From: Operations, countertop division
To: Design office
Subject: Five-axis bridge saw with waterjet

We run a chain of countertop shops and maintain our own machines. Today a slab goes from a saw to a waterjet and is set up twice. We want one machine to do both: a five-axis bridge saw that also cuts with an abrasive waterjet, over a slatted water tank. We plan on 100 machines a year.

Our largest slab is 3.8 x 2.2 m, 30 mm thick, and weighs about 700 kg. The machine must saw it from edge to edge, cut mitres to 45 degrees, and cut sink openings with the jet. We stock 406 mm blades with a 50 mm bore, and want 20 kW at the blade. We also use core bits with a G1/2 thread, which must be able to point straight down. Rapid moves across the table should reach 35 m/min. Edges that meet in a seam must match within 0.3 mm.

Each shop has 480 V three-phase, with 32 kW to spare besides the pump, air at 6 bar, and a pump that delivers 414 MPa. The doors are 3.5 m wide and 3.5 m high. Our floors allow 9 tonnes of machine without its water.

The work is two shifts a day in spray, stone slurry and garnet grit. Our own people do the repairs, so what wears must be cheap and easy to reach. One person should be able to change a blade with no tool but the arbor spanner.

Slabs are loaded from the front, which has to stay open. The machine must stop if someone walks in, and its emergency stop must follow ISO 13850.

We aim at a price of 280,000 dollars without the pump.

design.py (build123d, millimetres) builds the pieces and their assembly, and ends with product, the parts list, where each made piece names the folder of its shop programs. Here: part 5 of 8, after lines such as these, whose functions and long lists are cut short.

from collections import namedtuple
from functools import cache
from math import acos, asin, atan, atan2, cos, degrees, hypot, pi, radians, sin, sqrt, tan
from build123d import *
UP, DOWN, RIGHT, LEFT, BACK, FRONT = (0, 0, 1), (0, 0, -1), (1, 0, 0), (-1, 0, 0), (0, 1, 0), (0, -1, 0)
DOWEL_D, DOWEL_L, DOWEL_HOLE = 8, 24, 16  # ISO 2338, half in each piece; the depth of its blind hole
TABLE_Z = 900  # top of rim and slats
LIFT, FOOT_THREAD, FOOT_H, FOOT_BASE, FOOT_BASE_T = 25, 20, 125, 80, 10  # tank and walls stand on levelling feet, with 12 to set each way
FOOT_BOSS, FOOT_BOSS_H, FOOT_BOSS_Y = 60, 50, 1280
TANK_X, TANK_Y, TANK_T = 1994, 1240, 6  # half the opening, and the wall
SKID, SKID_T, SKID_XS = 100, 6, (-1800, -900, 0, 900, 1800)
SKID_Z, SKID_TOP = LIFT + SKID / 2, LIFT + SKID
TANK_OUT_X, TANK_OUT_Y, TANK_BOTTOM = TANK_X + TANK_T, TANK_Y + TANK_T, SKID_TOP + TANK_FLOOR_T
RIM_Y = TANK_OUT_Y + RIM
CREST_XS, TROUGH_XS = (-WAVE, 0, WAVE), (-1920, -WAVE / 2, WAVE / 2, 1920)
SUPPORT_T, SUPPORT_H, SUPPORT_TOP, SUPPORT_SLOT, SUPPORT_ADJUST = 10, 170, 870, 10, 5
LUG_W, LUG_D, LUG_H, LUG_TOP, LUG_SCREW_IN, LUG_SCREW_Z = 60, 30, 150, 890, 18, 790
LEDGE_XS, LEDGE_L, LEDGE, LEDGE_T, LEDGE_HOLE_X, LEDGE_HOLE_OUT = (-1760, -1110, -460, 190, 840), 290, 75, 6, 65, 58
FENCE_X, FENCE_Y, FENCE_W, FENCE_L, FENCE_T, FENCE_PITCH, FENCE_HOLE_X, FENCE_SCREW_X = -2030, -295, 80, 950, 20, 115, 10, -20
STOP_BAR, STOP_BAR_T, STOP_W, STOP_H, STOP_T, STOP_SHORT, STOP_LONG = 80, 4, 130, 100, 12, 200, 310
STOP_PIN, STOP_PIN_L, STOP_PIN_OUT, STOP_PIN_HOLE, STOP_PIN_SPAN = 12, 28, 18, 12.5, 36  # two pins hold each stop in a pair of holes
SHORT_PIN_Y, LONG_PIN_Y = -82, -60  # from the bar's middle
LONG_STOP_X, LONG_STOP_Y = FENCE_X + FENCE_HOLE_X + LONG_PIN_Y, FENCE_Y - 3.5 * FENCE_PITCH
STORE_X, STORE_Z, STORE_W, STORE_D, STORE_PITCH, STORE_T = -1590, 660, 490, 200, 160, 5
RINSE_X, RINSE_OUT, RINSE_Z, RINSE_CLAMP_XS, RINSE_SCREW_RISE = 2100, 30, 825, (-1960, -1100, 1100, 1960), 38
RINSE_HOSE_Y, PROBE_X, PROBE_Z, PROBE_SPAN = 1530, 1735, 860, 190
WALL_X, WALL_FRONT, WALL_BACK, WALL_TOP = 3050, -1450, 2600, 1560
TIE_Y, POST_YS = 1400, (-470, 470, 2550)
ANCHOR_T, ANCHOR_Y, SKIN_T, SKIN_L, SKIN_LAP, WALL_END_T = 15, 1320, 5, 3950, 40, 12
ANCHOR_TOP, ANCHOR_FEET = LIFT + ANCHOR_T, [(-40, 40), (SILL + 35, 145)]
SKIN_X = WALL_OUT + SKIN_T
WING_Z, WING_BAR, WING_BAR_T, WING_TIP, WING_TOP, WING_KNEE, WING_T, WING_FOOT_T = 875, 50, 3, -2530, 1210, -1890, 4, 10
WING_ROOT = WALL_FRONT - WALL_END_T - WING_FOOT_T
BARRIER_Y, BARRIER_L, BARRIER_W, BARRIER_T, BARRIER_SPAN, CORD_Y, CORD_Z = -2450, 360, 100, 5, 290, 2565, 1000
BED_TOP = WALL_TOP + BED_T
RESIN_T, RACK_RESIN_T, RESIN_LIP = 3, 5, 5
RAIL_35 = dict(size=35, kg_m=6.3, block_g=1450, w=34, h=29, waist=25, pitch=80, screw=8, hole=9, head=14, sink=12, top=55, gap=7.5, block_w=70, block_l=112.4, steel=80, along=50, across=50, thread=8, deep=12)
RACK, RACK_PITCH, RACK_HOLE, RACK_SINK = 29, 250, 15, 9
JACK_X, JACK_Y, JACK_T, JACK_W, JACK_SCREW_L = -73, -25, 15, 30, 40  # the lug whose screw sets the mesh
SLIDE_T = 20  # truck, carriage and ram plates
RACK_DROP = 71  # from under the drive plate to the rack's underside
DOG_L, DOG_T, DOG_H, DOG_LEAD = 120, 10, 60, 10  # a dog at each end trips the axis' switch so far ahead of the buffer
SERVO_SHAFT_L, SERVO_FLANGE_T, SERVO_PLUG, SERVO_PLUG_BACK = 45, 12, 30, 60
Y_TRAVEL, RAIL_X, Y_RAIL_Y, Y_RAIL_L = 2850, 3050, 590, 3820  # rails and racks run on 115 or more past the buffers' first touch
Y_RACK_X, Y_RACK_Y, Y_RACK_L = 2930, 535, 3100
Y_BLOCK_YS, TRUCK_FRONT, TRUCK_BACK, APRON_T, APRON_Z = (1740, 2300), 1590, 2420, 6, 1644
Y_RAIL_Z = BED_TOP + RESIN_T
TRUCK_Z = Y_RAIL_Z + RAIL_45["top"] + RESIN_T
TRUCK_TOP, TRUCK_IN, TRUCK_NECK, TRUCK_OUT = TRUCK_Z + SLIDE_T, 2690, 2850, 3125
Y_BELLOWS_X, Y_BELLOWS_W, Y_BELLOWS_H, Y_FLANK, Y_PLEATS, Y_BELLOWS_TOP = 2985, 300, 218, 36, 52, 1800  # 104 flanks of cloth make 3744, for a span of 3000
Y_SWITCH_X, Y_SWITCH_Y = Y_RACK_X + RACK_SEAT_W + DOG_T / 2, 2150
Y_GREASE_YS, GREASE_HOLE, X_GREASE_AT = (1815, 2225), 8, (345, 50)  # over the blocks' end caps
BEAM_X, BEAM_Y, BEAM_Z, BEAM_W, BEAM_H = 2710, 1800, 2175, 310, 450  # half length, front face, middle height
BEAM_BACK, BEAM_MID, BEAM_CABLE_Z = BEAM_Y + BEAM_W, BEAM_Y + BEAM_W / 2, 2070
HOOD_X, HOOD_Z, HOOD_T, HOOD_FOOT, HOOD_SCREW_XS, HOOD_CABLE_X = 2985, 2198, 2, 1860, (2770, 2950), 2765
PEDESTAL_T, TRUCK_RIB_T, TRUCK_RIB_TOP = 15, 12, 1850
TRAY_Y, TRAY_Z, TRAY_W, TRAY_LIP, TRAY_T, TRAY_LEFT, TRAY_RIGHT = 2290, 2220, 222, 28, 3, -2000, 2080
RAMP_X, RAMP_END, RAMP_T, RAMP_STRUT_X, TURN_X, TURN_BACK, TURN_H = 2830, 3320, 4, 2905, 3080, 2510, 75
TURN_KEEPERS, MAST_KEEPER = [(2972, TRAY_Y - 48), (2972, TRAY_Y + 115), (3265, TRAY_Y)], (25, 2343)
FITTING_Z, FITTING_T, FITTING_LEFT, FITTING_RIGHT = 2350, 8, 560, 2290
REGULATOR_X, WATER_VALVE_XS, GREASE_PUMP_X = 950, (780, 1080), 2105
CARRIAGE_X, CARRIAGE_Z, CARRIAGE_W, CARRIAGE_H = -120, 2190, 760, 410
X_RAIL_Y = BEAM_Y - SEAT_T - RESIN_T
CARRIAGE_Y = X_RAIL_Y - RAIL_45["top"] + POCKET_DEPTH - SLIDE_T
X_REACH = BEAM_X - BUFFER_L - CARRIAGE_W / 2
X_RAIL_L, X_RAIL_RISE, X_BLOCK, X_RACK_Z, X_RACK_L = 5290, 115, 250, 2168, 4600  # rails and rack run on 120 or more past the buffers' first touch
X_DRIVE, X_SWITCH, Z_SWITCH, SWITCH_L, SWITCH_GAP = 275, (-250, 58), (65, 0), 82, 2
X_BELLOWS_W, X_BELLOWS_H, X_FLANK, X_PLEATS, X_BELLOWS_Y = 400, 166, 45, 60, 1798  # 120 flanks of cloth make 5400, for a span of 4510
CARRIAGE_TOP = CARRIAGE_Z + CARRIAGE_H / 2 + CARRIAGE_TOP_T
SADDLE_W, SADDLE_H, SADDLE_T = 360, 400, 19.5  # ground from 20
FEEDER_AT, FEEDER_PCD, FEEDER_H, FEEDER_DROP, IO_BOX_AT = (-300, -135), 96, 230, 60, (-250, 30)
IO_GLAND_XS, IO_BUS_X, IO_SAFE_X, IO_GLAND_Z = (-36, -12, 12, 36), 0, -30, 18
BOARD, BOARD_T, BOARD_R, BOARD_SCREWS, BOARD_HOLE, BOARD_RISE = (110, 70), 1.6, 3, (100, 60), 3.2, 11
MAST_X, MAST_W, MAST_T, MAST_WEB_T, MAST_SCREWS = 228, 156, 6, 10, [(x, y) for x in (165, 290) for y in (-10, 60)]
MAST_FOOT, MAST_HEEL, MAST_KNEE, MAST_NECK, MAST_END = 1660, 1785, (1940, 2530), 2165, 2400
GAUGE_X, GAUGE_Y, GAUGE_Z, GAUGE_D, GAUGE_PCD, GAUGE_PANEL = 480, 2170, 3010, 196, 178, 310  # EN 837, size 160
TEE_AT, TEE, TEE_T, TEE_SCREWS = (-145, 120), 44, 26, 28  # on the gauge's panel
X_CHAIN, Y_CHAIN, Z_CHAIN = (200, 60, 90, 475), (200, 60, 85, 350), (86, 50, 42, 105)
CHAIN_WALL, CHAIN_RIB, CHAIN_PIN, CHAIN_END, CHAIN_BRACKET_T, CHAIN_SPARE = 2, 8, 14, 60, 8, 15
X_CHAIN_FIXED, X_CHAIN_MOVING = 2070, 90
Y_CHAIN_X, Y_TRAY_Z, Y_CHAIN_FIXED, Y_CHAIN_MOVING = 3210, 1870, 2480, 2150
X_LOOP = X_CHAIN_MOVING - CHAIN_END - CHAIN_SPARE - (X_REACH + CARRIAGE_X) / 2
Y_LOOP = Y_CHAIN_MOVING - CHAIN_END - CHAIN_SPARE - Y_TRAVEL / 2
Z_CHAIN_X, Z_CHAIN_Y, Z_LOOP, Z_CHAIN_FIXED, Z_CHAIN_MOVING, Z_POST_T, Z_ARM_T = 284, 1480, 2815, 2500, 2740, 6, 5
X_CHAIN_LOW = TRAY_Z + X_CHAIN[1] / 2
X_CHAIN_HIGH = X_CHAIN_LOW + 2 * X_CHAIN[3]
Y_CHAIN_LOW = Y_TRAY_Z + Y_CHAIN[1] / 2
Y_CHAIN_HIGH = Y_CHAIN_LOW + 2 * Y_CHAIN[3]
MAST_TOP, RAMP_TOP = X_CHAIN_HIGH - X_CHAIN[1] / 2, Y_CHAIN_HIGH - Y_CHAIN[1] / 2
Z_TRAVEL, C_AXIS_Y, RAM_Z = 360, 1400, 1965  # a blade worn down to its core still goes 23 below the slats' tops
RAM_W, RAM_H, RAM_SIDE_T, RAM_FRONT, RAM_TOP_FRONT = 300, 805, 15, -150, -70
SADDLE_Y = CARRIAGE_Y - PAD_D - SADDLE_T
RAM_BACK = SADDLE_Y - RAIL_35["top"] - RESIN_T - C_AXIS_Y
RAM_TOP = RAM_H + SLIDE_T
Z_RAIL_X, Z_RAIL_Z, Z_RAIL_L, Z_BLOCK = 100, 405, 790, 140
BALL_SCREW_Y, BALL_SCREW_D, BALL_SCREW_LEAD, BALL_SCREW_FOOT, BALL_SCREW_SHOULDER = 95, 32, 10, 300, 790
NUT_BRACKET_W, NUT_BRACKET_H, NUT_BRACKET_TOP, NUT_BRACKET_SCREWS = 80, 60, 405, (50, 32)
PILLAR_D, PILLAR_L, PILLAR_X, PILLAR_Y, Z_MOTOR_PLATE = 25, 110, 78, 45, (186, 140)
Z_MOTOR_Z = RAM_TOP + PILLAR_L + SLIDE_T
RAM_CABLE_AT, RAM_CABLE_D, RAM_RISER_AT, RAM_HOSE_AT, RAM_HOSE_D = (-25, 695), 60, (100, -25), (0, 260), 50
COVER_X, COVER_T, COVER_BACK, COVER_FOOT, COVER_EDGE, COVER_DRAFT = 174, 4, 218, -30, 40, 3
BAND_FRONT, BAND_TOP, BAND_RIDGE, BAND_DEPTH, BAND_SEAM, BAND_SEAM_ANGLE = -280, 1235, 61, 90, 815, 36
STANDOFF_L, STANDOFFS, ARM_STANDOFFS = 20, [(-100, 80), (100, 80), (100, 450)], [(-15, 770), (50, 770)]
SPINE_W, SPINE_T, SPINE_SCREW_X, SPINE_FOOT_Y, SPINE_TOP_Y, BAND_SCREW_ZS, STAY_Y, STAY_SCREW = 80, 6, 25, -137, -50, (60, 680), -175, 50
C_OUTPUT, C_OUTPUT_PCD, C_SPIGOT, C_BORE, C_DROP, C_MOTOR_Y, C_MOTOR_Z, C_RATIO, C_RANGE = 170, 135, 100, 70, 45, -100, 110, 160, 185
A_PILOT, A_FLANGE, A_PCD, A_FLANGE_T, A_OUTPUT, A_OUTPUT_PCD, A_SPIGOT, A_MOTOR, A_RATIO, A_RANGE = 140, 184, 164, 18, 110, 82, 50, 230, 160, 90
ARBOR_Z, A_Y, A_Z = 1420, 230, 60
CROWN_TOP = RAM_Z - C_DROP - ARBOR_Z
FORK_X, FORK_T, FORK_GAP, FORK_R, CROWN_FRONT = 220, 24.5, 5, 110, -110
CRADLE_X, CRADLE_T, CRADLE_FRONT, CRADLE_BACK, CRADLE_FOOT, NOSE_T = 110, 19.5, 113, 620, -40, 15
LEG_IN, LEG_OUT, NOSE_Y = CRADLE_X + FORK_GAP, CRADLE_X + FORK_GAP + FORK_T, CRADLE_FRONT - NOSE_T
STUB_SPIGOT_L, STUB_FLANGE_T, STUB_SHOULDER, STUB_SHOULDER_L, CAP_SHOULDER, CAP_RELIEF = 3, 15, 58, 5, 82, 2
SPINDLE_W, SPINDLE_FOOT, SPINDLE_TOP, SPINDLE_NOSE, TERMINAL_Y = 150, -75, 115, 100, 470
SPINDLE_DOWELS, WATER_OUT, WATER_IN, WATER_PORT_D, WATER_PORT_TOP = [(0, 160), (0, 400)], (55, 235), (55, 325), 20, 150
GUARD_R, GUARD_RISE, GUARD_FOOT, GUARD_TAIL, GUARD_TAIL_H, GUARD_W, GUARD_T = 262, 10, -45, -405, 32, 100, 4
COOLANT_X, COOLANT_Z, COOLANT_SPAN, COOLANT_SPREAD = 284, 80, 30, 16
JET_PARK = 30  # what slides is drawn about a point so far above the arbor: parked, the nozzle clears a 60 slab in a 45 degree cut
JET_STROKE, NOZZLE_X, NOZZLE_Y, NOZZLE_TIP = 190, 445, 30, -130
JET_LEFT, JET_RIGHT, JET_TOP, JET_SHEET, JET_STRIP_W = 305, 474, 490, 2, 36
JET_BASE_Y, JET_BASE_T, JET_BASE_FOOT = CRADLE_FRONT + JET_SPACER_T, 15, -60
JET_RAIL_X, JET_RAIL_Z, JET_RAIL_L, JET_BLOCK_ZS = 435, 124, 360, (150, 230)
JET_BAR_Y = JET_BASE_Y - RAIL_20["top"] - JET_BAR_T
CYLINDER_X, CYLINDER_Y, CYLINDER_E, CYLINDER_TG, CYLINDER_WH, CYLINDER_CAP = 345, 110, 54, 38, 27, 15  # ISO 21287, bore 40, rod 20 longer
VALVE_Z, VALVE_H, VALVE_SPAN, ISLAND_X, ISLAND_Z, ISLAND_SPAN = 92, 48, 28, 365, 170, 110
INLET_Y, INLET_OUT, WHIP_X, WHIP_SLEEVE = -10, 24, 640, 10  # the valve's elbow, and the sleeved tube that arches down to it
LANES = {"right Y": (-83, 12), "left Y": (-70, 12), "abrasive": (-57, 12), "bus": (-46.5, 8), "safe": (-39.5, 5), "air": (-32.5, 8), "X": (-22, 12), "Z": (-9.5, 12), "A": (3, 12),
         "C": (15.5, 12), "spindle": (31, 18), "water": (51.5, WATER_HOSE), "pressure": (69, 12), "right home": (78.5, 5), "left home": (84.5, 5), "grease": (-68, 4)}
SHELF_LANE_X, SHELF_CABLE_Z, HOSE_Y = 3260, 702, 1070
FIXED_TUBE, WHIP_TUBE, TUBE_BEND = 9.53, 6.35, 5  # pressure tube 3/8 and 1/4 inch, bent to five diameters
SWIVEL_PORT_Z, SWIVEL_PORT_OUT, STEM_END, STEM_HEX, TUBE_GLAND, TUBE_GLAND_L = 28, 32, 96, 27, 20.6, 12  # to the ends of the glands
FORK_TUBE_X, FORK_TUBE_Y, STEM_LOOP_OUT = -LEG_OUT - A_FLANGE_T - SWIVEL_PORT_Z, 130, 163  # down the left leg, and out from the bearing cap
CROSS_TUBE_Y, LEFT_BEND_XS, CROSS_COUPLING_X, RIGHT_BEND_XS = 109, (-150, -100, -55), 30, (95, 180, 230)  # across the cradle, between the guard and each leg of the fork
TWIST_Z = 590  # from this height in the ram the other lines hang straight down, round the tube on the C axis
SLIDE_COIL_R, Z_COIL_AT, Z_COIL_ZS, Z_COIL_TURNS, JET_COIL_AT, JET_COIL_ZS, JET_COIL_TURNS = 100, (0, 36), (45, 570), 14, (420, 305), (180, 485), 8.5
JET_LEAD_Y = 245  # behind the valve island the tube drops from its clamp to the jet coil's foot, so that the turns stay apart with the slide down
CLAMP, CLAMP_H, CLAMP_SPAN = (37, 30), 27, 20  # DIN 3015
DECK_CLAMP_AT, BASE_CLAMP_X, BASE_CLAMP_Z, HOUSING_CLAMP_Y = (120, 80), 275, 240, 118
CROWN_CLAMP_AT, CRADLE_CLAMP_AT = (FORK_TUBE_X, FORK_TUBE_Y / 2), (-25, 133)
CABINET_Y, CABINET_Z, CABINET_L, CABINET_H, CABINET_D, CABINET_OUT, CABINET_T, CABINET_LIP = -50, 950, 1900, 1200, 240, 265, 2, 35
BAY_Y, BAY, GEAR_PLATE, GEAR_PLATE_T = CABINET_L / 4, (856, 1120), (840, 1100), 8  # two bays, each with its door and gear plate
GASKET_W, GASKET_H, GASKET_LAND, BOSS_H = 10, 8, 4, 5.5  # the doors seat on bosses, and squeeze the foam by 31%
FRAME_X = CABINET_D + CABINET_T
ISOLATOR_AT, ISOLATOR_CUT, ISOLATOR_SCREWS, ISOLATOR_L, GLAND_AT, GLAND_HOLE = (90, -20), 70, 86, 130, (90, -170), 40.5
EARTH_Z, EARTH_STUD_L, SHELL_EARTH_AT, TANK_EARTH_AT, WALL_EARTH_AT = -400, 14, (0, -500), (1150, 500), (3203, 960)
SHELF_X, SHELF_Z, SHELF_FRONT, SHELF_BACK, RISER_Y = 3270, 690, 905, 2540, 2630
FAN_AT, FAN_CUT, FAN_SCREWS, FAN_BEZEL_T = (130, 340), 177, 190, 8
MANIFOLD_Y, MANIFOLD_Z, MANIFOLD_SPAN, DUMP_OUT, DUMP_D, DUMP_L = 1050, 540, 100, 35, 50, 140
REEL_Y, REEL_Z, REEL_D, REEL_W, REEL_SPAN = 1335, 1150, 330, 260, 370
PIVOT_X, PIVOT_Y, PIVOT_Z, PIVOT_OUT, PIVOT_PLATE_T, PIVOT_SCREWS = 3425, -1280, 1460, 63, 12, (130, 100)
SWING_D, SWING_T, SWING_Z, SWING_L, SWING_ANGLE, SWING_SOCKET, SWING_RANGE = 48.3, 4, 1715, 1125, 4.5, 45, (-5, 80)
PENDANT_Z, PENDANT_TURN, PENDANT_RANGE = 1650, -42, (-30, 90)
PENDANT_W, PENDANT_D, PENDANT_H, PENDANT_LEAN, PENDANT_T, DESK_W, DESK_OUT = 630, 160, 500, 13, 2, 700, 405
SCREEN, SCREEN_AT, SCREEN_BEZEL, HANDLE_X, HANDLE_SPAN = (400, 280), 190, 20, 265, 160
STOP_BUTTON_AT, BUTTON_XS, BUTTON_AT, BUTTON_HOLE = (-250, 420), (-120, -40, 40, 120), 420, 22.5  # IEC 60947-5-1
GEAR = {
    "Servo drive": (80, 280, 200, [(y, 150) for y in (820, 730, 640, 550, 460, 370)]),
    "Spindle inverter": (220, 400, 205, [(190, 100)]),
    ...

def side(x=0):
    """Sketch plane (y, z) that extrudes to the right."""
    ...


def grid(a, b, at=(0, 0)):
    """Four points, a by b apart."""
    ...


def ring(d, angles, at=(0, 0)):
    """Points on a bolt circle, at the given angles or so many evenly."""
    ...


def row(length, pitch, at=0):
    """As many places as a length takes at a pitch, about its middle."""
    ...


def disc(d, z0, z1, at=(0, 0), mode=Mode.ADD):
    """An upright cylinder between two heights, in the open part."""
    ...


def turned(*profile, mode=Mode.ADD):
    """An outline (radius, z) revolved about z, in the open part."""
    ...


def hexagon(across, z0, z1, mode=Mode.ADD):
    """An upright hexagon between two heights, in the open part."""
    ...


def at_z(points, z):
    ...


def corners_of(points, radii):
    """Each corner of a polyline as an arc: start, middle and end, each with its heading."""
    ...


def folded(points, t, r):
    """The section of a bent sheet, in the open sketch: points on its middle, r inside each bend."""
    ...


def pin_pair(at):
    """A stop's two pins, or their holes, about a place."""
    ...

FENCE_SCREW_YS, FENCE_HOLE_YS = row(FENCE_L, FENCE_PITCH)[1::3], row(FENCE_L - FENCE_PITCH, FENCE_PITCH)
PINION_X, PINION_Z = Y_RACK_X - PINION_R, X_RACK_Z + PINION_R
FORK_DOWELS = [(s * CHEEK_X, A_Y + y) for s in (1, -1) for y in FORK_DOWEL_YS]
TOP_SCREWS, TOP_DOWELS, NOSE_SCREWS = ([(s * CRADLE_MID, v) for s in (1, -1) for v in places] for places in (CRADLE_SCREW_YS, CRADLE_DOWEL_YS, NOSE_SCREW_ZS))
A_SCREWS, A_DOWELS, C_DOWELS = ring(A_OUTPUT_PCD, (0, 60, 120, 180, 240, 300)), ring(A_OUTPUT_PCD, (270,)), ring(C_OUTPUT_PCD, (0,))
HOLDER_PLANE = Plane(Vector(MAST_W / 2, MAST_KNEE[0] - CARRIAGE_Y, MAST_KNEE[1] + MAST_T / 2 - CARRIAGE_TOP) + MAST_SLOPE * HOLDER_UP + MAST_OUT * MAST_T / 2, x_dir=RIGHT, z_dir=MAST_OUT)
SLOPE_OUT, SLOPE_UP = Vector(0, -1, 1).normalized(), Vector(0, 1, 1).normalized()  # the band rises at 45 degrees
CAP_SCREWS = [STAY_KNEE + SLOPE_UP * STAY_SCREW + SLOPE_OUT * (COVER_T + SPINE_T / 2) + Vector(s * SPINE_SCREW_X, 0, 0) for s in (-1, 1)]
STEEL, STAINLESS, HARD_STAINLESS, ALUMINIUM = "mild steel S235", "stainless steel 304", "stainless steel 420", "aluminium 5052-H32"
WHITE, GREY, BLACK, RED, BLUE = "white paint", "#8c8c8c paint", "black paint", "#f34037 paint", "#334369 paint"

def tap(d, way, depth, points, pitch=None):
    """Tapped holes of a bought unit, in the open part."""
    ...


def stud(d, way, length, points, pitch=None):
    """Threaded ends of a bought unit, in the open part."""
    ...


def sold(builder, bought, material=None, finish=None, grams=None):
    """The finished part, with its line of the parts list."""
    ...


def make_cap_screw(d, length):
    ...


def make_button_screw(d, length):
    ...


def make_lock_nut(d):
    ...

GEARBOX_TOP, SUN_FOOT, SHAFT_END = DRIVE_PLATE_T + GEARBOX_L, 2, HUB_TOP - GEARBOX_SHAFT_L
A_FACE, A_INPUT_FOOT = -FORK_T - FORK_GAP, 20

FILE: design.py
def make_handle():
    half = HANDLE_SPAN / 2
    with BuildPart() as handle:
        with BuildSketch(side()):
            folded([(-half, 0), (-half, 48), (half, 48), (half, 0)], 14, 14)
        extrude(amount=10, both=True)
        tap(5, UP, 14, [(0, s * half, 0) for s in (-1, 1)])
    return sold(handle, f"bow handle {HANDLE_SPAN}, M5", "PA6", "black plastic", 70)


def make_button(bought, finish, head, high):
    with BuildPart() as button:
        turned((0, 0), (15, 0), (15, high - 10), (head / 2, high - 9), (head / 2, high - 3), (head / 2 - 4, high), (0, high))
        stud(22, DOWN, 14, [(0, 0, 0)], 1)
        disc(20, -50, -14)
    return sold(button, bought, "PA6", finish, 45)


def make_button_nut():
    with BuildPart() as nut:
        hexagon(27, 0, 7)
        tap(22, UP, 7, [(0, 0, 0)], 1)
    return sold(nut, "ring nut M22x1 for panel buttons", "PA6", "black plastic", 3)


# ---------------------------------------------------------------- placing

SAME, SPUN, FLIPPED, ROLLED, QUARTER = Rot(0, 0, 0), Rot(0, 0, 180), Rot(0, 180, 0), Rot(180, 0, 0), Rot(0, 0, 90)
SIDES = (1, -1)  # right, left
WET = "stainless steel", STAINLESS  # what stands in the spray
Copy = namedtuple("Copy", "body place shape")
COPIES, PIECES = {}, {}


def facing(at, way, x=None):
    """The place whose z points along a way."""
    return Plane(at, x_dir=x, z_dir=way).location


def pair(x, y=0, z=0, turn=SAME):
    """A place on the right, and its twin on the left."""
    return [Pos(x, y, z), Pos(-x, y, z) * turn]


def within(frames, places):
    return [frame * place for frame in (frames if isinstance(frames, list) else [frames]) for place in places]


def seats(points, way, frames=SAME):
    """Places for screws whose heads look along a way."""
    return within(frames, [facing(p, way) for p in points])


def rail_seats(rail, length, rails):
    return seats([(x, 0, rail["h"] - rail["sink"]) for x in row(length, rail["pitch"])], UP, rails)


def rack_seats(length, racks):
    return seats([(RACK_HOLE, y, RACK - RACK_SINK) for y in row(length, RACK_PITCH)], UP, racks)


def ear_seats(span, t, units):
    return seats([(s * span / 2, 0, t) for s in SIDES], UP, units)


def x_bellows_at(x):
    return facing((x, X_BELLOWS_Y, CARRIAGE_Z), FRONT, DOWN)


def chain_ends(loop, chain, runs):
    return [loop * Pos(run - CHAIN_END, 0, s * chain[3]) for run, s in zip(runs, (-1, 1))]


def placed(bodies, name, shape, places, finish=WHITE, material=STEEL):
    """Enters a piece in the parts list, and gives its copies; several bodies share them evenly."""
    bodies, places = (v if isinstance(v, list) else [v] for v in (bodies, places))
    listed = getattr(shape, "listed", None)
    PIECES[name] = listed if listed and material == STEEL else {**(listed or {"folder": name.lower().replace(" ", "_")}), "material": material, "finish": finish}
    copies = [Copy(bodies[k * len(bodies) // len(places)], place, place * shape) for k, place in enumerate(places)]
    COPIES.update({f"{name}-{k}": copy for k, copy in enumerate(copies, 1)})
    return [copy.shape for copy in copies]


TIE_YS = (-TIE_Y, TIE_Y)
SUPPORT_XS = CREST_XS + TROUGH_XS
FOOT_BOSSES = [Pos(x + (SKID + FOOT_BOSS) / 2, s * FOOT_BOSS_Y, SKID_Z) for x in SKID_XS for s in SIDES]
ANCHORS = [*pair(WALL_X, -ANCHOR_Y, LIFT + ANCHOR_T / 2, FLIPPED), *(p * ROLLED for y in (ANCHOR_Y, WALL_BACK) for p in pair(WALL_X, y, LIFT + ANCHOR_T / 2, FLIPPED))]
FOOT_NUTS = [*within(FOOT_BOSSES, [Pos(0, 0, FOOT_BOSS_H / 2)]), *(Pos(p.position.X, p.position.Y, ANCHOR_TOP) * (SAME if p.position.X > 0 else SPUN) for p in within(ANCHORS, [Pos(at) for at in ANCHOR_FEET]))]
SUPPORT_SEATS = seats([(x + SUPPORT_T / 2, s * (TANK_Y - LUG_SCREW_IN), LUG_SCREW_Z) for x in SUPPORT_XS for s in SIDES], RIGHT)
FENCE_SCREWS = [(FENCE_X + FENCE_SCREW_X, FENCE_Y + y) for y in FENCE_SCREW_YS]
STOP_PLACES = [*(Pos(LEDGE_XS[k] - LEDGE_HOLE_X, LEDGE_HOLE_OUT - TANK_Y, TABLE_Z + STOP_BAR / 2) * SPUN * Pos(0, -SHORT_PIN_Y) for k in (0, 3)),  # pointing outward, for the deepest slab
               *(Pos(STORE_X + k * STORE_PITCH, -RIM_Y - STORE_D / 2, STORE_Z + STOP_SHORT / 2 + STOP_T) * Rot(90, 0, 0) for k in (-1, 0, 1))]
LONG_STOP = Pos(LONG_STOP_X, LONG_STOP_Y, TABLE_Z + FENCE_T + STOP_BAR / 2) * QUARTER
STOP_PADS = [place * Pos(0, s * (length + STOP_T) / 2) for place, length in [*((p, STOP_SHORT) for p in STOP_PLACES), (LONG_STOP * FLIPPED, STOP_LONG)] for s in SIDES]
STOP_PINS = [place * Pos(x, y, -STOP_BAR / 2 - STOP_PIN_OUT) for place, y in [*((p, SHORT_PIN_Y) for p in STOP_PLACES), (LONG_STOP, LONG_PIN_Y)] for x in pin_pair(0)]
CLIPS = [Pos(x, RIM_Y + RINSE_OUT, RINSE_Z) for x in RINSE_CLAMP_XS]
PROBE = facing((PROBE_X, RIM_Y, PROBE_Z), BACK, LEFT)
BARRIERS = pair(WALL_X - BARRIER_L / 2, BARRIER_Y, WING_Z + WING_BAR / 2)
Y_RAILS = [place * QUARTER for place in pair(RAIL_X, Y_RAIL_Y, Y_RAIL_Z)]
Y_BLOCKS = [rail * Pos(y - Y_RAIL_Y) for rail in Y_RAILS for y in Y_BLOCK_YS]
Y_RACKS = pair(Y_RACK_X, Y_RACK_Y, TRUCK_TOP - RACK_DROP, SPUN)
DOG_OUT = DOG_L / 2 - DOG_LEAD
DOGS = [*(p for y in (Y_SWITCH_Y + DOG_OUT, Y_SWITCH_Y - Y_TRAVEL - DOG_OUT) for p in pair(Y_SWITCH_X, y, BED_TOP)),
        *(facing((X_SWITCH[0] + s * (X_REACH + DOG_OUT), BEAM_Y, CARRIAGE_Z + X_SWITCH[1]), FRONT, DOWN) for s in SIDES)]
Y_BELLOWS_Z = Y_BELLOWS_TOP - Y_BELLOWS_H
Y_BELLOWS_XS = [Pos(s * Y_BELLOWS_X) for s in SIDES]
Y_LOOP_PLACE, Y_RUNS = Pos(Y_CHAIN_X, Y_LOOP, Y_CHAIN_LOW + Y_CHAIN[3]) * QUARTER, (Y_CHAIN_FIXED - Y_LOOP, Y_CHAIN_MOVING - Y_LOOP)
CABINET = Pos(SKIN_X, CABINET_Y, CABINET_Z)
GEAR_X = CABINET_T + GEAR_PLATE_T
GEAR_PLACES = {name: [CABINET * facing((GEAR_X, y, z), RIGHT, UP) for y, z in gear[3]] for name, gear in GEAR.items()}
BAYS = [CABINET * Pos(FRAME_X, s * BAY_Y) for s in SIDES]
DOORS = [bay * Pos(BOSS_H) for bay in BAYS]
FAN, OUTLET = (CABINET * facing((FAN_AT[0], s * CABINET_L / 2, FAN_AT[1]), (0, s, 0), RIGHT) for s in SIDES)
ISOLATOR, GLAND = (CABINET * facing((x, -CABINET_L / 2, z), FRONT, RIGHT) for x, z in (ISOLATOR_AT, GLAND_AT))
VENT_SCREWS, SWITCH_SCREWS = grid(FAN_SCREWS, FAN_SCREWS), grid(ISOLATOR_SCREWS, ISOLATOR_SCREWS)
EARTH_STUDS = [facing((TANK_OUT_X, *TANK_EARTH_AT), RIGHT), facing((*WALL_EARTH_AT, SHELF_Z - TRAY_T), DOWN), CABINET * facing((CABINET_T, *SHELL_EARTH_AT), RIGHT)]
CORD_SWITCH = facing((WALL_X - BOSS_H, CORD_Y, CORD_Z), LEFT, UP)
REEL, MANIFOLD = facing((SKIN_X, REEL_Y, REEL_Z), RIGHT, BACK), facing((SKIN_X, MANIFOLD_Y, MANIFOLD_Z), RIGHT, BACK)
DUMP = MANIFOLD * facing((0, -25, DUMP_OUT), FRONT, RIGHT)
SWING = Pos(PIVOT_X, PIVOT_Y, SWING_Z) * Rot(0, 0, SWING_ANGLE)
ELBOW_PLACE = SWING * Pos(0, -SWING_L) * SPUN
ELBOW_FLANGE = Pos(ELBOW_PLACE.position) * Rot(0, 0, PENDANT_TURN)
PENDANT = ELBOW_FLANGE * Pos(0, 0, PENDANT_Z - SWING_Z)
FACE = PENDANT * Pos(0, -PENDANT_D / 2) * Rot(-PENDANT_LEAN, 0, 0)
PANEL = FACE * facing((0, -PENDANT_T, 0), FRONT, RIGHT)
STOP_BUTTON = (STOP_BUTTON_AT[0], -STOP_BUTTON_AT[1])

BEAM = Pos(0, BEAM_Y, BEAM_Z)
X_RAILS = [facing((0, X_RAIL_Y, CARRIAGE_Z + s * X_RAIL_RISE), FRONT, RIGHT) for s in SIDES]
X_RACK = facing((X_DRIVE, CARRIAGE_Y + RACK_DROP, X_RACK_Z), FRONT, DOWN)
HOODS = pair(HOOD_X, BEAM_MID, HOOD_Z, SPUN)
REGULATOR, GREASE_PUMP, FLOW_SWITCH, WATER_VALVE = (facing((x, BEAM_BACK + FITTING_T, FITTING_Z), BACK, LEFT) for x in (REGULATOR_X, GREASE_PUMP_X, *WATER_VALVE_XS))
CARRIAGE, DECK = Pos(CARRIAGE_X, CARRIAGE_Y, CARRIAGE_Z), Pos(CARRIAGE_X, CARRIAGE_Y, CARRIAGE_TOP)
CARRIAGE_LEFT, CARRIAGE_RIGHT = CARRIAGE_X - CARRIAGE_W / 2, CARRIAGE_X + CARRIAGE_W / 2
SADDLE = Pos(CARRIAGE_X, SADDLE_Y, CARRIAGE_Z)
DRIVES = [*pair(PINION_X, BEAM_MID, TRUCK_TOP, SPUN), facing((CARRIAGE_X + X_DRIVE, CARRIAGE_Y, PINION_Z), FRONT, DOWN)]
DRIVE_NAMES, DRIVE_BODIES = ("right Y", "left Y", "X"), ["bridge", "bridge", "carriage"]
PINIONS, ROTORS = ([f"{name} {part}" for name in DRIVE_NAMES] for part in ("pinion", "rotor"))
RACK_ROTORS = within(DRIVES, [Pos(0, 0, GEARBOX_TOP)])
RACK_SERVOS = [rotor * turn for rotor, turn in zip(RACK_ROTORS, (SPUN, SPUN, QUARTER))]
JACKS = within(DRIVES, [Pos(JACK_X, JACK_Y)])

SWITCH_OUTS = [*[TRUCK_TOP - BED_TOP - DOG_H] * 2, BEAM_Y - DOG_H - CARRIAGE_Y, SADDLE_T + RAIL_35["top"] + RESIN_T]
SWITCH_SEATS = [*pair(Y_SWITCH_X, Y_SWITCH_Y, TRUCK_TOP), CARRIAGE * facing((X_SWITCH[0], 0, X_SWITCH[1]), FRONT), SADDLE * facing((Z_SWITCH[0], SADDLE_T, Z_SWITCH[1]), BACK)]
SWITCHES = [seat * Pos(0, 0, SWITCH_GAP - out) for seat, out in zip(SWITCH_SEATS, SWITCH_OUTS)]
MAST_MID = CARRIAGE_X + MAST_X
GAUGE_PLACE = Pos(CARRIAGE_X + GAUGE_X, GAUGE_Y, GAUGE_Z)
GAUGE_FACE = GAUGE_PLACE * facing((0, 0, 0), FRONT, RIGHT)
TEE_PLACE, HOLDER = GAUGE_FACE * Pos(TEE_AT), DECK * Pos(MAST_X) * HOLDER_PLANE.location
TEE_HOLES = ring(TEE_SCREWS * sqrt(2), (135, 315))
KEEPERS = [*(Pos(x, y, RAMP_TOP + TURN_H - HOOD_T / 2) for x, y in TURN_KEEPERS), Pos(MAST_MID + MAST_KEEPER[0], MAST_KEEPER[1], MAST_TOP + TURN_H - HOOD_T / 2) * QUARTER]
FEEDER, IO = DECK * Pos(*FEEDER_AT, 0), DECK * Pos(*IO_BOX_AT, 0)
X_LOOP_PLACE, X_RUNS = Pos(X_LOOP, TRAY_Y, X_CHAIN_LOW + X_CHAIN[3]), (X_CHAIN_FIXED - X_LOOP, X_CHAIN_MOVING - X_LOOP)
Z_LOOP_PLACE, Z_RUNS = facing((CARRIAGE_X + Z_CHAIN_X, Z_CHAIN_Y, Z_LOOP), BACK, DOWN), (Z_LOOP - Z_CHAIN_MOVING, Z_LOOP - Z_CHAIN_FIXED)
Z_POST_Y = Z_CHAIN_Y + Z_CHAIN[3] - Z_CHAIN[1] / 2

RAM, HEAD = Pos(CARRIAGE_X, C_AXIS_Y, RAM_Z), Pos(CARRIAGE_X, C_AXIS_Y, ARBOR_Z)
Z_RAILS = [RAM * facing((s * Z_RAIL_X, RAM_BACK + RESIN_T, Z_RAIL_Z), BACK, UP) for s in SIDES]
SCREW = RAM * Pos(0, BALL_SCREW_Y)
Z_MOTOR = SCREW * Pos(0, 0, Z_MOTOR_Z) * Rot(0, 0, -90)
C_INPUT = RAM * Pos(0, C_MOTOR_Y) * QUARTER
A_RIGHT, A_LEFT = (HEAD * facing((s * LEG_OUT, A_Y, A_Z), (s, 0, 0), BACK) for s in SIDES)
HEAD_ROTORS = [C_INPUT * Pos(0, 0, C_MOTOR_Z), A_RIGHT * Pos(0, 0, A_MOTOR)]
HEAD_SERVOS = [rotor * turn for rotor, turn in zip(HEAD_ROTORS, (SPUN, SAME))]
STUB = A_LEFT * Pos(0, 0, A_FACE)
A_BEARING = STUB * Pos(0, 0, STUB_FLANGE_T + STUB_SHOULDER_L)
STANDOFF_PLACES = [RAM * facing((s * RAM_W / 2, *p), (s, 0, 0)) for s, points in ((-1, ARM_STANDOFFS + STANDOFFS), (1, STANDOFFS + ARM_STANDOFFS)) for p in points]
SHELL_SLEEVES = within(STANDOFF_PLACES, [Pos(0, 0, STANDOFF_L + COVER_T)])
BAND_SLEEVES = [*seats([(s * SPINE_SCREW_X, BAND_FRONT, z) for s in SIDES for z in BAND_SCREW_ZS], FRONT, RAM), *seats(CAP_SCREWS, SLOPE_OUT, RAM)]
GUARD_Y = NOSE_Y - GUARD_T
GUARD_FRONT = NOSE_Y - GUARD_W
COOLANT = HEAD * Pos(COOLANT_X, NOSE_Y, COOLANT_Z)
JET_RAIL = HEAD * facing((JET_RAIL_X, JET_BASE_Y, JET_RAIL_Z), FRONT, UP)
JET = HEAD * Pos(0, 0, JET_PARK)
JET_BAR, NOZZLE, JET_FOOT = JET * Pos(JET_RAIL_X, JET_BAR_Y), JET * Pos(NOZZLE_X, NOZZLE_Y), JET * Pos(CYLINDER_X, CYLINDER_Y)
CYLINDER_PLACE = HEAD * Pos(CYLINDER_X, CYLINDER_Y)
ISLAND = HEAD * facing((ISLAND_X, JET_BASE_Y + JET_BASE_T, ISLAND_Z), BACK, RIGHT)
SWIVELS = C_SWIVEL, A_SWIVEL = [RAM * facing((0, 0, RAM_H), DOWN, RIGHT), A_LEFT * Pos(0, 0, A_FLANGE_T) * QUARTER]
# A clamp at each end of each coil, and one on the tube from each swivel's stem
CLAMP_BODIES = ["carriage", "ram", "cradle", "jet", "swivel", "cradle"]
CLAMPS = DECK_CLAMP, RAM_CLAMP, BASE_CLAMP, HOUSING_CLAMP, CROWN_CLAMP, CRADLE_CLAMP = [
    DECK * Pos(*DECK_CLAMP_AT), SCREW * facing((Z_MOTOR_PLATE[0] / 2, 0, Z_MOTOR_Z - SLIDE_T / 2), RIGHT, BACK),
    HEAD * facing((BASE_CLAMP_X, JET_BASE_Y + JET_BASE_T, BASE_CLAMP_Z), BACK, UP), HEAD * facing((JET_RIGHT + JET_SHEET, HOUSING_CLAMP_Y, JET_COIL_ZS[1]), RIGHT, UP),
    HEAD * facing((*CROWN_CLAMP_AT, CROWN_TOP - FORK_T), DOWN, RIGHT), HEAD * facing((*CRADLE_CLAMP_AT, SPINDLE_TOP + CRADLE_T), UP, BACK)]
FORK_PINS = seats(at_z(FORK_DOWELS, CROWN_TOP - FORK_T - DOWEL_L / 2), UP, HEAD)
CRADLE_PINS = seats(at_z(TOP_DOWELS + SPINDLE_DOWELS[:1], SPINDLE_TOP - DOWEL_L / 2), UP, HEAD)
# A diamond pin clocks each bought unit, and is relieved toward the spigot or the round dowel that locates it; none is pressed in through a reducer's bearing
DIAMOND_PINS = [HEAD * facing((*C_DOWELS[0], CROWN_TOP - DOWEL_L / 2), UP, RIGHT), HEAD * facing((*SPINDLE_DOWELS[1], SPINDLE_TOP - DOWEL_L / 2), UP, BACK),
                A_RIGHT * facing((*A_DOWELS[0], A_FACE - DOWEL_L / 2), UP, BACK)]


# ---------------------------------------------------------------- aids for the product's lists

def named(*names):
    """The copies of some pieces; a copy's own name stands for itself."""
    return [copy for name in names for copy in COPIES if name in (copy, copy.rsplit("-", 1)[0])]


def some(name, index, parts):
    """One of so many equal shares of a piece's copies."""
    copies = named(name)
    return copies[index * len(copies) // parts:(index + 1) * len(copies) // parts]


@cache
def limits(copy):
    box = COPIES[copy].shape.bounding_box(optimal=False)
    return tuple(box.min), tuple(box.max)


def meet(a, b):
    """Whether the boxes of two copies share a face or more."""
    shared = sorted(min(limits(a)[1][k], limits(b)[1][k]) - max(limits(a)[0][k], limits(b)[0][k]) for k in range(3))
    return shared[0] > -0.05 and shared[1] > 0.5


def joined(how, name, *others):
    """A join between each copy of a piece and the copies of the others that it meets."""
    return [[a, b, how] for a in named(name) for b in named(*others) if meet(a, b) and (a < b or b not in named(name))]


def spot(frame, *point):
    return list((frame * Pos(*point)).position) if point else list(frame.position)


def heading(frame, way=UP):
    return [round(v, 6) for v in (frame * Pos(way)).position - frame.position]


def put(names, way=UP, travel=300, frame=SAME):
    """One step: copies that come from one way."""
    return [{"put": named(*([names] if isinstance(names, str) else names)), "from": heading(frame, way), "travel": travel}]


def by_way(names, way_of, travel):
    ways = {}
    for copy in named(*names):
        ways.setdefault(tuple(way_of(COPIES[copy].place)), []).append(copy)
    return [step for way, copies in ways.items() for step in put(copies, way, travel)]


def axial(*names, travel=60):
    """Steps for screws and the like, each along its own axis."""
    return by_way(names, heading, travel)


def outside(names, way, travel=300):
    """Steps for twins: the way is that of the right or rear one, and is mirrored for the others."""
    return by_way([names], lambda place: [v if at > 0 else -v for v, at in zip(way, place.position)], travel)


def singly(name, way=UP, travel=300):
    return [step for copy in named(name) for step in put(copy, way, travel)]


def by_path(names, *moves, frame=SAME):
    return [{"put": names, "path": [heading(frame, move) for move in moves]}]


def aside(name, steps, *moves, frame=SAME):
    """Steps that build a group on the bench, and the one that brings it in."""
    return [{"group": name, "steps": steps}, *by_path(["@" + name], *moves, frame=frame)]


def cable(d, finish, *legs):
    """Each leg is a body, a frame and corners in it; a corner is rounded to the least bend, or to its fourth number."""
    bend = (TUBE_BEND if finish == TUBE else 3.15) * d
    corners = [(body, Vector(spot(frame, *p[:3])), p[3] if len(p) > 3 else bend) for body, frame, *points in legs for p in points]
    bodies, points, radii = zip(*corners)
    through = [(bodies[0], points[0], (points[1] - points[0]).normalized())]
    for body, arc in zip(bodies[1:], corners_of(points, radii[1:])):
        through += [(body, p, way) for p, way in arc if (p - through[-1][1]).length > 0.5]
    through.append((bodies[-1], points[-1], (points[-1] - points[-2]).normalized()))
    return {"d": d, "finish": finish, "through": [[body, [round(v, 2) for v in p], [round(v, 4) for v in way]] for body, p, way in through]}


# ---------------------------------------------------------------- cable ways

ORANGE, RUBBER, AIR_LINE, WATER_LINE, TUBE = "#f07820 plastic", "black rubber", "#e8e0c8 plastic", "#2c5f8a plastic", "stainless steel"
EARTH, GREASE_LINE = "#8cb82a plastic", "black plastic"
DECK_CABLE_Z = CARRIAGE_TOP + 36
INNER_ROW_Z, OUTER_ROW_Z, GREASE_Z = DECK_CABLE_Z - 14, DECK_CABLE_Z + 6, DECK_CABLE_Z + 34  # on the deck, behind the Z chain
# Lanes in the Z chain (across, outward), in the cover's hole (y, z) and in the C bore (x, y)
HEAD_LANES = {"Z": ((-25, -9), (8, 17), None), "A": ((-12, -9), (9, 3), (6, 24)), "C": ((1, -9), (8, -10), None), "air": ((-27, 7), (-7, 19), (14, 8)),
              "signal": ((22, -9), (19, -4), (24, 15)), "spindle": ((-10, 7), (-7, 5), (-17, 17)), "water": ((12, 6), (-11, -15), (19, -12)),
              "abrasive": (None, None, (-8, -15))}
# Slack loops beside the fork, which give the lines the 90 degrees of A: each one's height, and how far back it hangs
LOOP_X, LOOPS = 235, {"signal": (440, 325), "air": (425, 295), "abrasive": (392, 262)}


def from_gear(lane, gear, index=0, shift=0):
    """From under a unit in the cabinet to the shelf."""
    x, (_, y, z) = SHELF_LANE_X + LANES[lane][0], spot(GEAR_PLACES[gear][index])
    return "frame", SAME, (x, y + shift, z - GEAR[gear][1] / 2), (x, y + shift, SHELF_CABLE_Z)


def from_manifold(lane):
    x = SHELF_LANE_X + LANES[lane][0]
    return "frame", SAME, (x, HOSE_Y, MANIFOLD_Z + 50), (x, HOSE_Y, SHELF_CABLE_Z)


def to_bridge(lane):
    """Along the shelf, up behind the wall and through the Y chain."""
    u, r = LANES[lane][0], Y_CHAIN[3]
    x = Y_CHAIN_X + u
    return [("frame", SAME, (SHELF_LANE_X + u, RISER_Y, SHELF_CABLE_Z), (x, RISER_Y, Y_CHAIN_LOW), (x, Y_LOOP - r, Y_CHAIN_LOW, r), (x, Y_LOOP - r, Y_CHAIN_HIGH, r)),
            ("bridge", SAME, (x, TRAY_Y + u, Y_CHAIN_HIGH))]


def down_ramp(lane, x, z):
    y = TRAY_Y + LANES[lane][0]
    return [*to_bridge(lane), ("bridge", SAME, (RAMP_X - 8, y, Y_CHAIN_HIGH), (x, y, z))]


def up_x_chain(lane):
    u, r = LANES[lane][0], X_CHAIN[3]
    y = TRAY_Y + u
    return [("bridge", SAME, (X_LOOP - r, y, X_CHAIN_LOW, r), (X_LOOP - r, y, X_CHAIN_HIGH, r)), ("carriage", SAME, (MAST_MID + u, y, X_CHAIN_HIGH), (MAST_MID + u, MAST_NECK - 25, X_CHAIN_HIGH))]


def to_mast(lane):
    """On down the ramp and through the X chain."""
    return [*down_ramp(lane, TRAY_RIGHT + 52, X_CHAIN_LOW), *up_x_chain(lane)]


def down_mast(lane, z=OUTER_ROW_Z):
    x = MAST_MID + LANES[lane][0]
    return "carriage", SAME, (x, MAST_KNEE[0] - 30, MAST_KNEE[1] + 23), (x, MAST_HEEL - 13, z)


def to_deck(lane, z=INNER_ROW_Z):
    return [*to_mast(lane), down_mast(lane, z)]


def to_fitting(lane, y, z, *end):
    """From the ramp along the beam's back, into a unit on the fitting rail."""
    return [*down_ramp(lane, TRAY_RIGHT + 170, z + 18), ("bridge", SAME, (TRAY_RIGHT + 10, y, z), *end)]


def from_fitting(lane, y, z, *start):
    """Back from there to the X chain's fixed end, and on to the carriage."""
    lane_y = TRAY_Y + LANES[lane][0]
    return [("bridge", SAME, *start, (TRAY_RIGHT + 70, y, z), (TRAY_RIGHT + 70, lane_y, z), (X_CHAIN_FIXED - 50, lane_y, X_CHAIN_LOW)), *up_x_chain(lane), down_mast(lane)]


def to_ram(lane, z=INNER_ROW_Z):
    """Over the Z chain, to the hole in the cover."""
    (u, out), (hole_y, hole_z), _ = HEAD_LANES[lane]
    x, r = CARRIAGE_X + Z_CHAIN_X + u, Z_CHAIN[3] + out
    return [("carriage", SAME, (x, Z_CHAIN_Y + r, z), (x, Z_CHAIN_Y + r, Z_LOOP + r, r), (x, Z_CHAIN_Y - r, Z_LOOP + r, r)),
            ("ram", SAME, (x, Z_CHAIN_Y - r, Z_CHAIN_MOVING)), ("ram", RAM, (Z_CHAIN_X + u, RAM_CABLE_AT[0] + hole_y, RAM_CABLE_AT[1] + hole_z))]


def in_ram(lane, x):
    _, (hole_y, hole_z), _ = HEAD_LANES[lane]
    return "ram", RAM, (x, RAM_CABLE_AT[0] + hole_y, RAM_CABLE_AT[1] + hole_z)


def to_bore(lane):
    """Down the ram, beside the pressure tube."""
    x, y = HEAD_LANES[lane][2]
    return [in_ram(lane, x), ("ram", RAM, (x, y, TWIST_Z))]


def behind_tube(lane, x, rise):
    """Over the other lines to a lane behind the pressure tube, and down the ram."""
    return [in_ram(lane, x), ("ram", RAM, *((*HEAD_LANES[lane][2], z) for z in (RAM_CABLE_AT[1] + rise, TWIST_Z)))]


def to_head(lane, z):
    """On through the C bore, to a height under the crown."""
    return [*to_bore(lane), ("swivel", HEAD, (*HEAD_LANES[lane][2], z))]


def slack_loop(lane, x, z):
    """Out of the C bore, back past the fork, and over to the cradle."""
    (bore_x, y), (high, back) = HEAD_LANES[lane][2], LOOPS[lane]
    return [("swivel", HEAD, (bore_x, y, high), (LOOP_X, y, high), (LOOP_X, back, high)), ("cradle", HEAD, (x, back, z))]


def coil(turns, ends, corners, r):
    """Quarter turns of a pressure coil: along its axis, the two coordinates across it, and its radius."""
    count = round(4 * turns)
    return [(ends[0] + (ends[1] - ends[0]) * k / (count - 1), *(r * v for v in corners[k % 4]), r) for k in range(count)]


def slide_coil(bodies, frame, turns, at, ends, corners):
    """The legs of an upright coil between two bodies."""
    points = [(at[0] + a, at[1] + b, z, bend) for z, a, b, bend in coil(turns, ends, corners, SLIDE_COIL_R)]
    return [(bodies[0], frame, *points[:len(points) // 2]), (bodies[1], frame, *points[len(points) // 2:])]


def pressure_line():
    """Tube where it lies still, hose for 450 MPa in the chains, a coil each for Z and the jet's slide, and a swivel each for C and A."""
    u, r = LANES["pressure"][0], X_CHAIN[3]
    x, y, shelf_x = Y_CHAIN_X + u, TRAY_Y + u, SHELF_LANE_X + u
    (tee_x, tee_y, _), mouth, held = spot(TEE_PLACE, 0, 0, TEE_T / 2), TEE / 2 + 8, CLAMP_H / 2
    inlet, stem, ram_x, ahead = (0, SWIVEL_PORT_OUT, SWIVEL_PORT_Z), (0, 0, STEM_END), RAM_RISER_AT[0] + 20, RAM_TOP_FRONT - 30
    under, over, clamp_y = CROWN_TOP - FORK_T - held, SPINDLE_TOP + CRADLE_T + held, CRADLE_CLAMP_AT[1]
    left = [(along, back, over) for along, back in zip(LEFT_BEND_XS, (CROSS_TUBE_Y, CROSS_TUBE_Y, clamp_y))]
    right = [(RIGHT_BEND_XS[0], clamp_y, over), *((along, CROSS_TUBE_Y, BASE_CLAMP_Z) for along in RIGHT_BEND_XS[:2])]
    coupling = (CROSS_COUPLING_X, clamp_y, over)  # 3/8 to 1/4 inch; an adapter in the C swivel's inlet steps the line up
    return [
        cable(FIXED_TUBE, TUBE, from_manifold("pressure"), ("frame", SAME, (shelf_x, RISER_Y, SHELF_CABLE_Z), (x, RISER_Y, Y_CHAIN_LOW), (x, Y_CHAIN_FIXED, Y_CHAIN_LOW))),
        cable(12, RUBBER, ("frame", SAME, (x, Y_CHAIN_FIXED, Y_CHAIN_LOW), *((x, Y_LOOP - Y_CHAIN[3], z, Y_CHAIN[3]) for z in (Y_CHAIN_LOW, Y_CHAIN_HIGH))), ("bridge", SAME, (x, Y_CHAIN_MOVING, Y_CHAIN_HIGH))),
        cable(FIXED_TUBE, TUBE, ("bridge", SAME, (x, Y_CHAIN_MOVING, Y_CHAIN_HIGH), (x, y, Y_CHAIN_HIGH), (RAMP_X - 8, y, Y_CHAIN_HIGH), (TRAY_RIGHT + 52, y, X_CHAIN_LOW), (X_CHAIN_FIXED, y, X_CHAIN_LOW))),
        cable(12, RUBBER, ("bridge", SAME, (X_CHAIN_FIXED, y, X_CHAIN_LOW), *((X_LOOP - r, y, z, r) for z in (X_CHAIN_LOW, X_CHAIN_HIGH))), ("carriage", SAME, (X_CHAIN_MOVING, y, X_CHAIN_HIGH))),
        cable(WHIP_TUBE, TUBE, ("carriage", SAME, (X_CHAIN_MOVING, y, X_CHAIN_HIGH), (tee_x, y, X_CHAIN_HIGH), (tee_x, tee_y, X_CHAIN_HIGH)), ("carriage", TEE_PLACE, (0, mouth, TEE_T / 2))),
        cable(WHIP_TUBE, TUBE, ("carriage", TEE_PLACE, (mouth, 0, TEE_T / 2), (85, 0, TEE_T / 2), (85, 85, TEE_T / 2), (85, 85, -90)), ("carriage", GAUGE_PLACE, (0, 90, 0), (0, 16, 0))),
        cable(WHIP_TUBE, TUBE, ("carriage", TEE_PLACE, (0, -mouth, TEE_T / 2), (0, -mouth - 40, TEE_T / 2)),
              ("carriage", DECK, (tee_x - CARRIAGE_X, 246, 195), (tee_x - CARRIAGE_X, 171, 165), (DECK_CLAMP_AT[0], 171, 165)), ("carriage", DECK_CLAMP, (0, 91, held), (0, -22, held)),
              *slide_coil(("carriage", "ram"), DECK, Z_COIL_TURNS, Z_COIL_AT, Z_COIL_ZS, [(1, -1), (-1, -1), (-1, 1), (1, 1)]),
              ("ram", RAM_CLAMP, (0, CARRIAGE_TOP + Z_COIL_ZS[1] - RAM_CLAMP.position.Z, held), (0, -75, held)),
              ("ram", RAM, (ram_x, ahead, RAM_TOP + 45), *at_z([(ram_x, ahead), (0, ahead)], RAM_H - SWIVEL_PORT_Z)), ("ram", C_SWIVEL, inlet)),
        cable(FIXED_TUBE, TUBE, ("swivel", C_SWIVEL, stem), ("swivel", HEAD, *at_z([(0, 0), (FORK_TUBE_X, 0), (FORK_TUBE_X, FORK_TUBE_Y)], under), (FORK_TUBE_X, FORK_TUBE_Y, A_Z)), ("swivel", A_SWIVEL, inlet)),
        cable(FIXED_TUBE, TUBE, ("cradle", A_SWIVEL, stem, (0, 0, STEM_LOOP_OUT), (0, A_Y - CROSS_TUBE_Y, STEM_LOOP_OUT)), ("cradle", HEAD, *left, coupling)),
        cable(WHIP_TUBE, TUBE, ("cradle", HEAD, coupling, *right), ("cradle", BASE_CLAMP, (0, RIGHT_BEND_XS[2] - BASE_CLAMP_X, held), (0, JET_COIL_AT[0] - SLIDE_COIL_R - BASE_CLAMP_X, held)),
              ("cradle", HEAD, (JET_COIL_AT[0] - SLIDE_COIL_R, JET_LEAD_Y, JET_COIL_ZS[0])),
              *slide_coil(("cradle", "jet"), HEAD, JET_COIL_TURNS, JET_COIL_AT, JET_COIL_ZS, [(-1, 1), (1, 1), (1, -1), (-1, -1)]),
              ("jet", HEAD, (JET_COIL_AT[0] + SLIDE_COIL_R, JET_COIL_AT[1] - 60, JET_COIL_ZS[1])), ("jet", HOUSING_CLAMP, (0, -40, held), (0, CLAMP[1] / 2, held))),
        cable(WHIP_SLEEVE, TUBE, ("jet", HOUSING_CLAMP, (0, CLAMP[1] / 2, held), (0, 70, held)),
              ("jet", HEAD, (WHIP_X, INLET_Y, JET_COIL_ZS[1] + 30, 60)), ("jet", NOZZLE, (110, INLET_Y - NOZZLE_Y, VALVE_Z), (INLET_OUT, INLET_Y - NOZZLE_Y, VALVE_Z))),
    ]


def grease_line(s, k):
    """From the pump along the beam's back, and down through the truck to a Y block."""
    y, z, x, low = BEAM_BACK + 10, FITTING_Z + 30 + 6 * k, s * (HOOD_CABLE_X + 45 + 6 * k), TRUCK_RIB_TOP + 50 + 6 * k
    start = [(GREASE_PUMP_X + s * out, y + back, z) for out, back in ((140, 15), (170, 15), (210, 0))]
    return cable(4, GREASE_LINE, ("bridge", SAME, *start, (x, y, z), (x, y, low), (s * RAIL_X, y, low), *((s * RAIL_X, Y_GREASE_YS[k], v) for v in (low, TRUCK_Z - 2))))


def z_grease_lines():
    """From the mast's foot along the saddle's top, and down to the Z blocks and the ball nut's bracket."""
    x, y, top, end = MAST_X + LANES["grease"][0], SADDLE_Y - CARRIAGE_Y - 12, DECK_CABLE_Z - CARRIAGE_Z, RAIL_35["block_l"] / 2
    beside, low = Z_RAIL_X + RAIL_35["block_w"] / 2 + 8, end - Z_BLOCK
    lines = [[(x, MAST_HEEL - 13 - CARRIAGE_Y, GREASE_Z - CARRIAGE_Z), (x, y, top), (-beside, y, top)], [(0, y, top), (0, y, RAM_Z + NUT_BRACKET_TOP - CARRIAGE_Z)],
             *([(s * Z_RAIL_X, y, top), (s * Z_RAIL_X, y, Z_BLOCK + end)] for s in SIDES),
             *([(s * beside, y, top), (s * beside, y, low + 30), (s * Z_RAIL_X, y, low + 30), (s * Z_RAIL_X, y, low)] for s in SIDES)]
    return [cable(4, GREASE_LINE, ("carriage", CARRIAGE, *line)) for line in lines]


def into_plug(body, place, servo, length, lead=45):
    x, z = servo[0] / 2 + SERVO_PLUG, length - SERVO_PLUG_BACK
    return body, place, (x + lead, 0, z), (x, 0, z)


def into_switch(body, index, lead=22):
    return body, SWITCHES[index], (0, 0, SWITCH_L + lead), (0, 0, SWITCH_L)


def over_ramp(lane, x, y, up=0):
    return "bridge", SAME, (x, TRAY_Y + LANES[lane][0], Y_CHAIN_HIGH + up), (x, y, Y_CHAIN_HIGH + up)


def from_io(index, y):
    x = IO_GLAND_XS[index]
    return "carriage", IO, (x, -BOARD[1] / 2, IO_GLAND_Z), (x, y, IO_GLAND_Z)


def to_pendant(x, gear, shift, aside):
    """From the cabinet's front, up the wall joint and through the arm."""
    _, y, z = spot(GEAR_PLACES[gear][0])
    return [("frame", CABINET, (x, y + shift - CABINET_Y, z - GEAR[gear][1] / 2 - CABINET_Z), (x, y + shift - CABINET_Y, SHELF_CABLE_Z - CABINET_Z), (x, PIVOT_Y + 100 - CABINET_Y, SHELF_CABLE_Z - CABINET_Z)),
            ("frame", SAME, (PIVOT_X + aside, PIVOT_Y, TABLE_Z)), ("swing arm", SWING, (aside, 0, 0), (aside, -SWING_L, 0))]


def to_barrier(s, x):
    _, y, z = spot(GEAR_PLACES["Safety relay"][0])
    start = [(SKIN_X + x, y - 15, z - GEAR["Safety relay"][1] / 2), (SKIN_X + x, y - 15, SHELF_CABLE_Z)]
    under = [(SKIN_X + x, -TIE_Y, SHELF_CABLE_Z), (SKIN_X + 90, -TIE_Y, 300), (SKIN_X + 90, -TIE_Y, 7), (-SKIN_X - 70, -TIE_Y, 7), (-SKIN_X - 70, WING_ROOT - 50, 300)]
    wing, near, top = s * (WALL_X + WING_BAR / 2), BARRIER_Y + BARRIER_W / 2 + 20, WING_Z + WING_BAR / 2 + 18
    return ("frame", SAME, *start, *(under if s < 0 else [(SKIN_X + x, WING_ROOT - 50, SHELF_CABLE_Z)]), (wing, WING_ROOT - 50, WING_Z - 32), (wing, near, WING_Z - 32),
            (wing - s * 125, near, WING_Z - 32), (wing - s * 125, near, top), (wing - s * 125, BARRIER_Y + 22, top))


def jumper(d, one, other, z, x=60):
    """From one unit in the cabinet to another, over or under them."""
    ends = [(GEAR[name][3][k][0] + shift, GEAR[name][3][k][1], GEAR[name][1] / 2) for name, k, shift in (one, other)]
    (y0, z0), (y1, z1) = ((y, middle + (half if z > middle else -half)) for y, middle, half in ends)
    return cable(d, RUBBER, ("frame", CABINET, (x, y0, z0), (x, y0, z), (x, y1, z), (x, y1, z1)))


def through_wall(lane, z):
    """Out through the wall's grommet, under the manifold, and up to the shelf in a lane that its hose leaves free."""
    x, low = SHELF_LANE_X + LANES[lane][0], MANIFOLD_Z - 60
    return "frame", SAME, (WALL_X - 100, RINSE_HOSE_Y, z), (x, RINSE_HOSE_Y, z), (x, MANIFOLD_Y + 150, low), (x, MANIFOLD_Y - 90, low), *((x, MANIFOLD_Y - 20, v) for v in (SHELF_CABLE_Z - 60, SHELF_CABLE_Z))

def earth_wires():
    """From the mains, the cabinet, its doors, the wall and the tank to the earth bar."""
    run, end, tip = SHELF_CABLE_Z - CABINET_Z, GEAR["Earth bar"][0] / 2 - BAY_Y, EARTH_STUD_L
    wall_x, tank_x = (SHELF_LANE_X + LANES[lane][0] - SKIN_X for lane in ("abrasive", "air"))
    return [
        cable(8, EARTH, ("frame", CABINET, (100, 45 - CABINET_L / 2, GLAND_AT[1]), (100, 75 - CABINET_L / 2, GLAND_AT[1]), (100, 75 - CABINET_L / 2, -330), (45, -600, -330), (45, -600, EARTH_Z + 25))),
        cable(6, EARTH, ("frame", CABINET, (CABINET_T + tip, *SHELL_EARTH_AT), (36, *SHELL_EARTH_AT), (36, -100, EARTH_Z), (36, end, EARTH_Z))),
        *(cable(4, EARTH, ("frame", door, (-tip, 0, EARTH_Z), (-45, 0, EARTH_Z), (-45, -25, EARTH_Z - 120)),
                ("frame", CABINET, *((x, s * 45 - BAY_Y, z) for x, z in ((110, EARTH_Z - 120), (110, EARTH_Z), (GEAR_X + GEAR["Earth bar"][2], EARTH_Z))))) for s, door in zip(SIDES, DOORS)),
        cable(8, EARTH, ("frame", Pos(*WALL_EARTH_AT, SHELF_Z), (0, 0, -TRAY_T - tip), (0, 0, -60), (0, 70, -60), (0, 70, SHELF_CABLE_Z - SHELF_Z)),
              ("frame", CABINET, (wall_x, -100, run), (wall_x, -100, EARTH_Z + 12), (wall_x, end, EARTH_Z + 12))),
        cable(8, EARTH, ("frame", Pos(TANK_OUT_X, *TANK_EARTH_AT), (tip, 0, 0), (100, 0, 0)), ("frame", SAME, (TANK_OUT_X + 100, RINSE_HOSE_Y, MANIFOLD_Z - 25)), through_wall("air", MANIFOLD_Z - 25),
              ("frame", CABINET, (tank_x, -130, run), (60, -130, EARTH_Z - 12), (60, end, EARTH_Z - 12))),
    ]


if __name__ == "__main__":
    # Screws with no lock nut go in with medium thread locker; those of rails, blocks, drives and reducers are class 12.9.
    cap, button, nut = make_cap_screw, make_button_screw, make_lock_nut
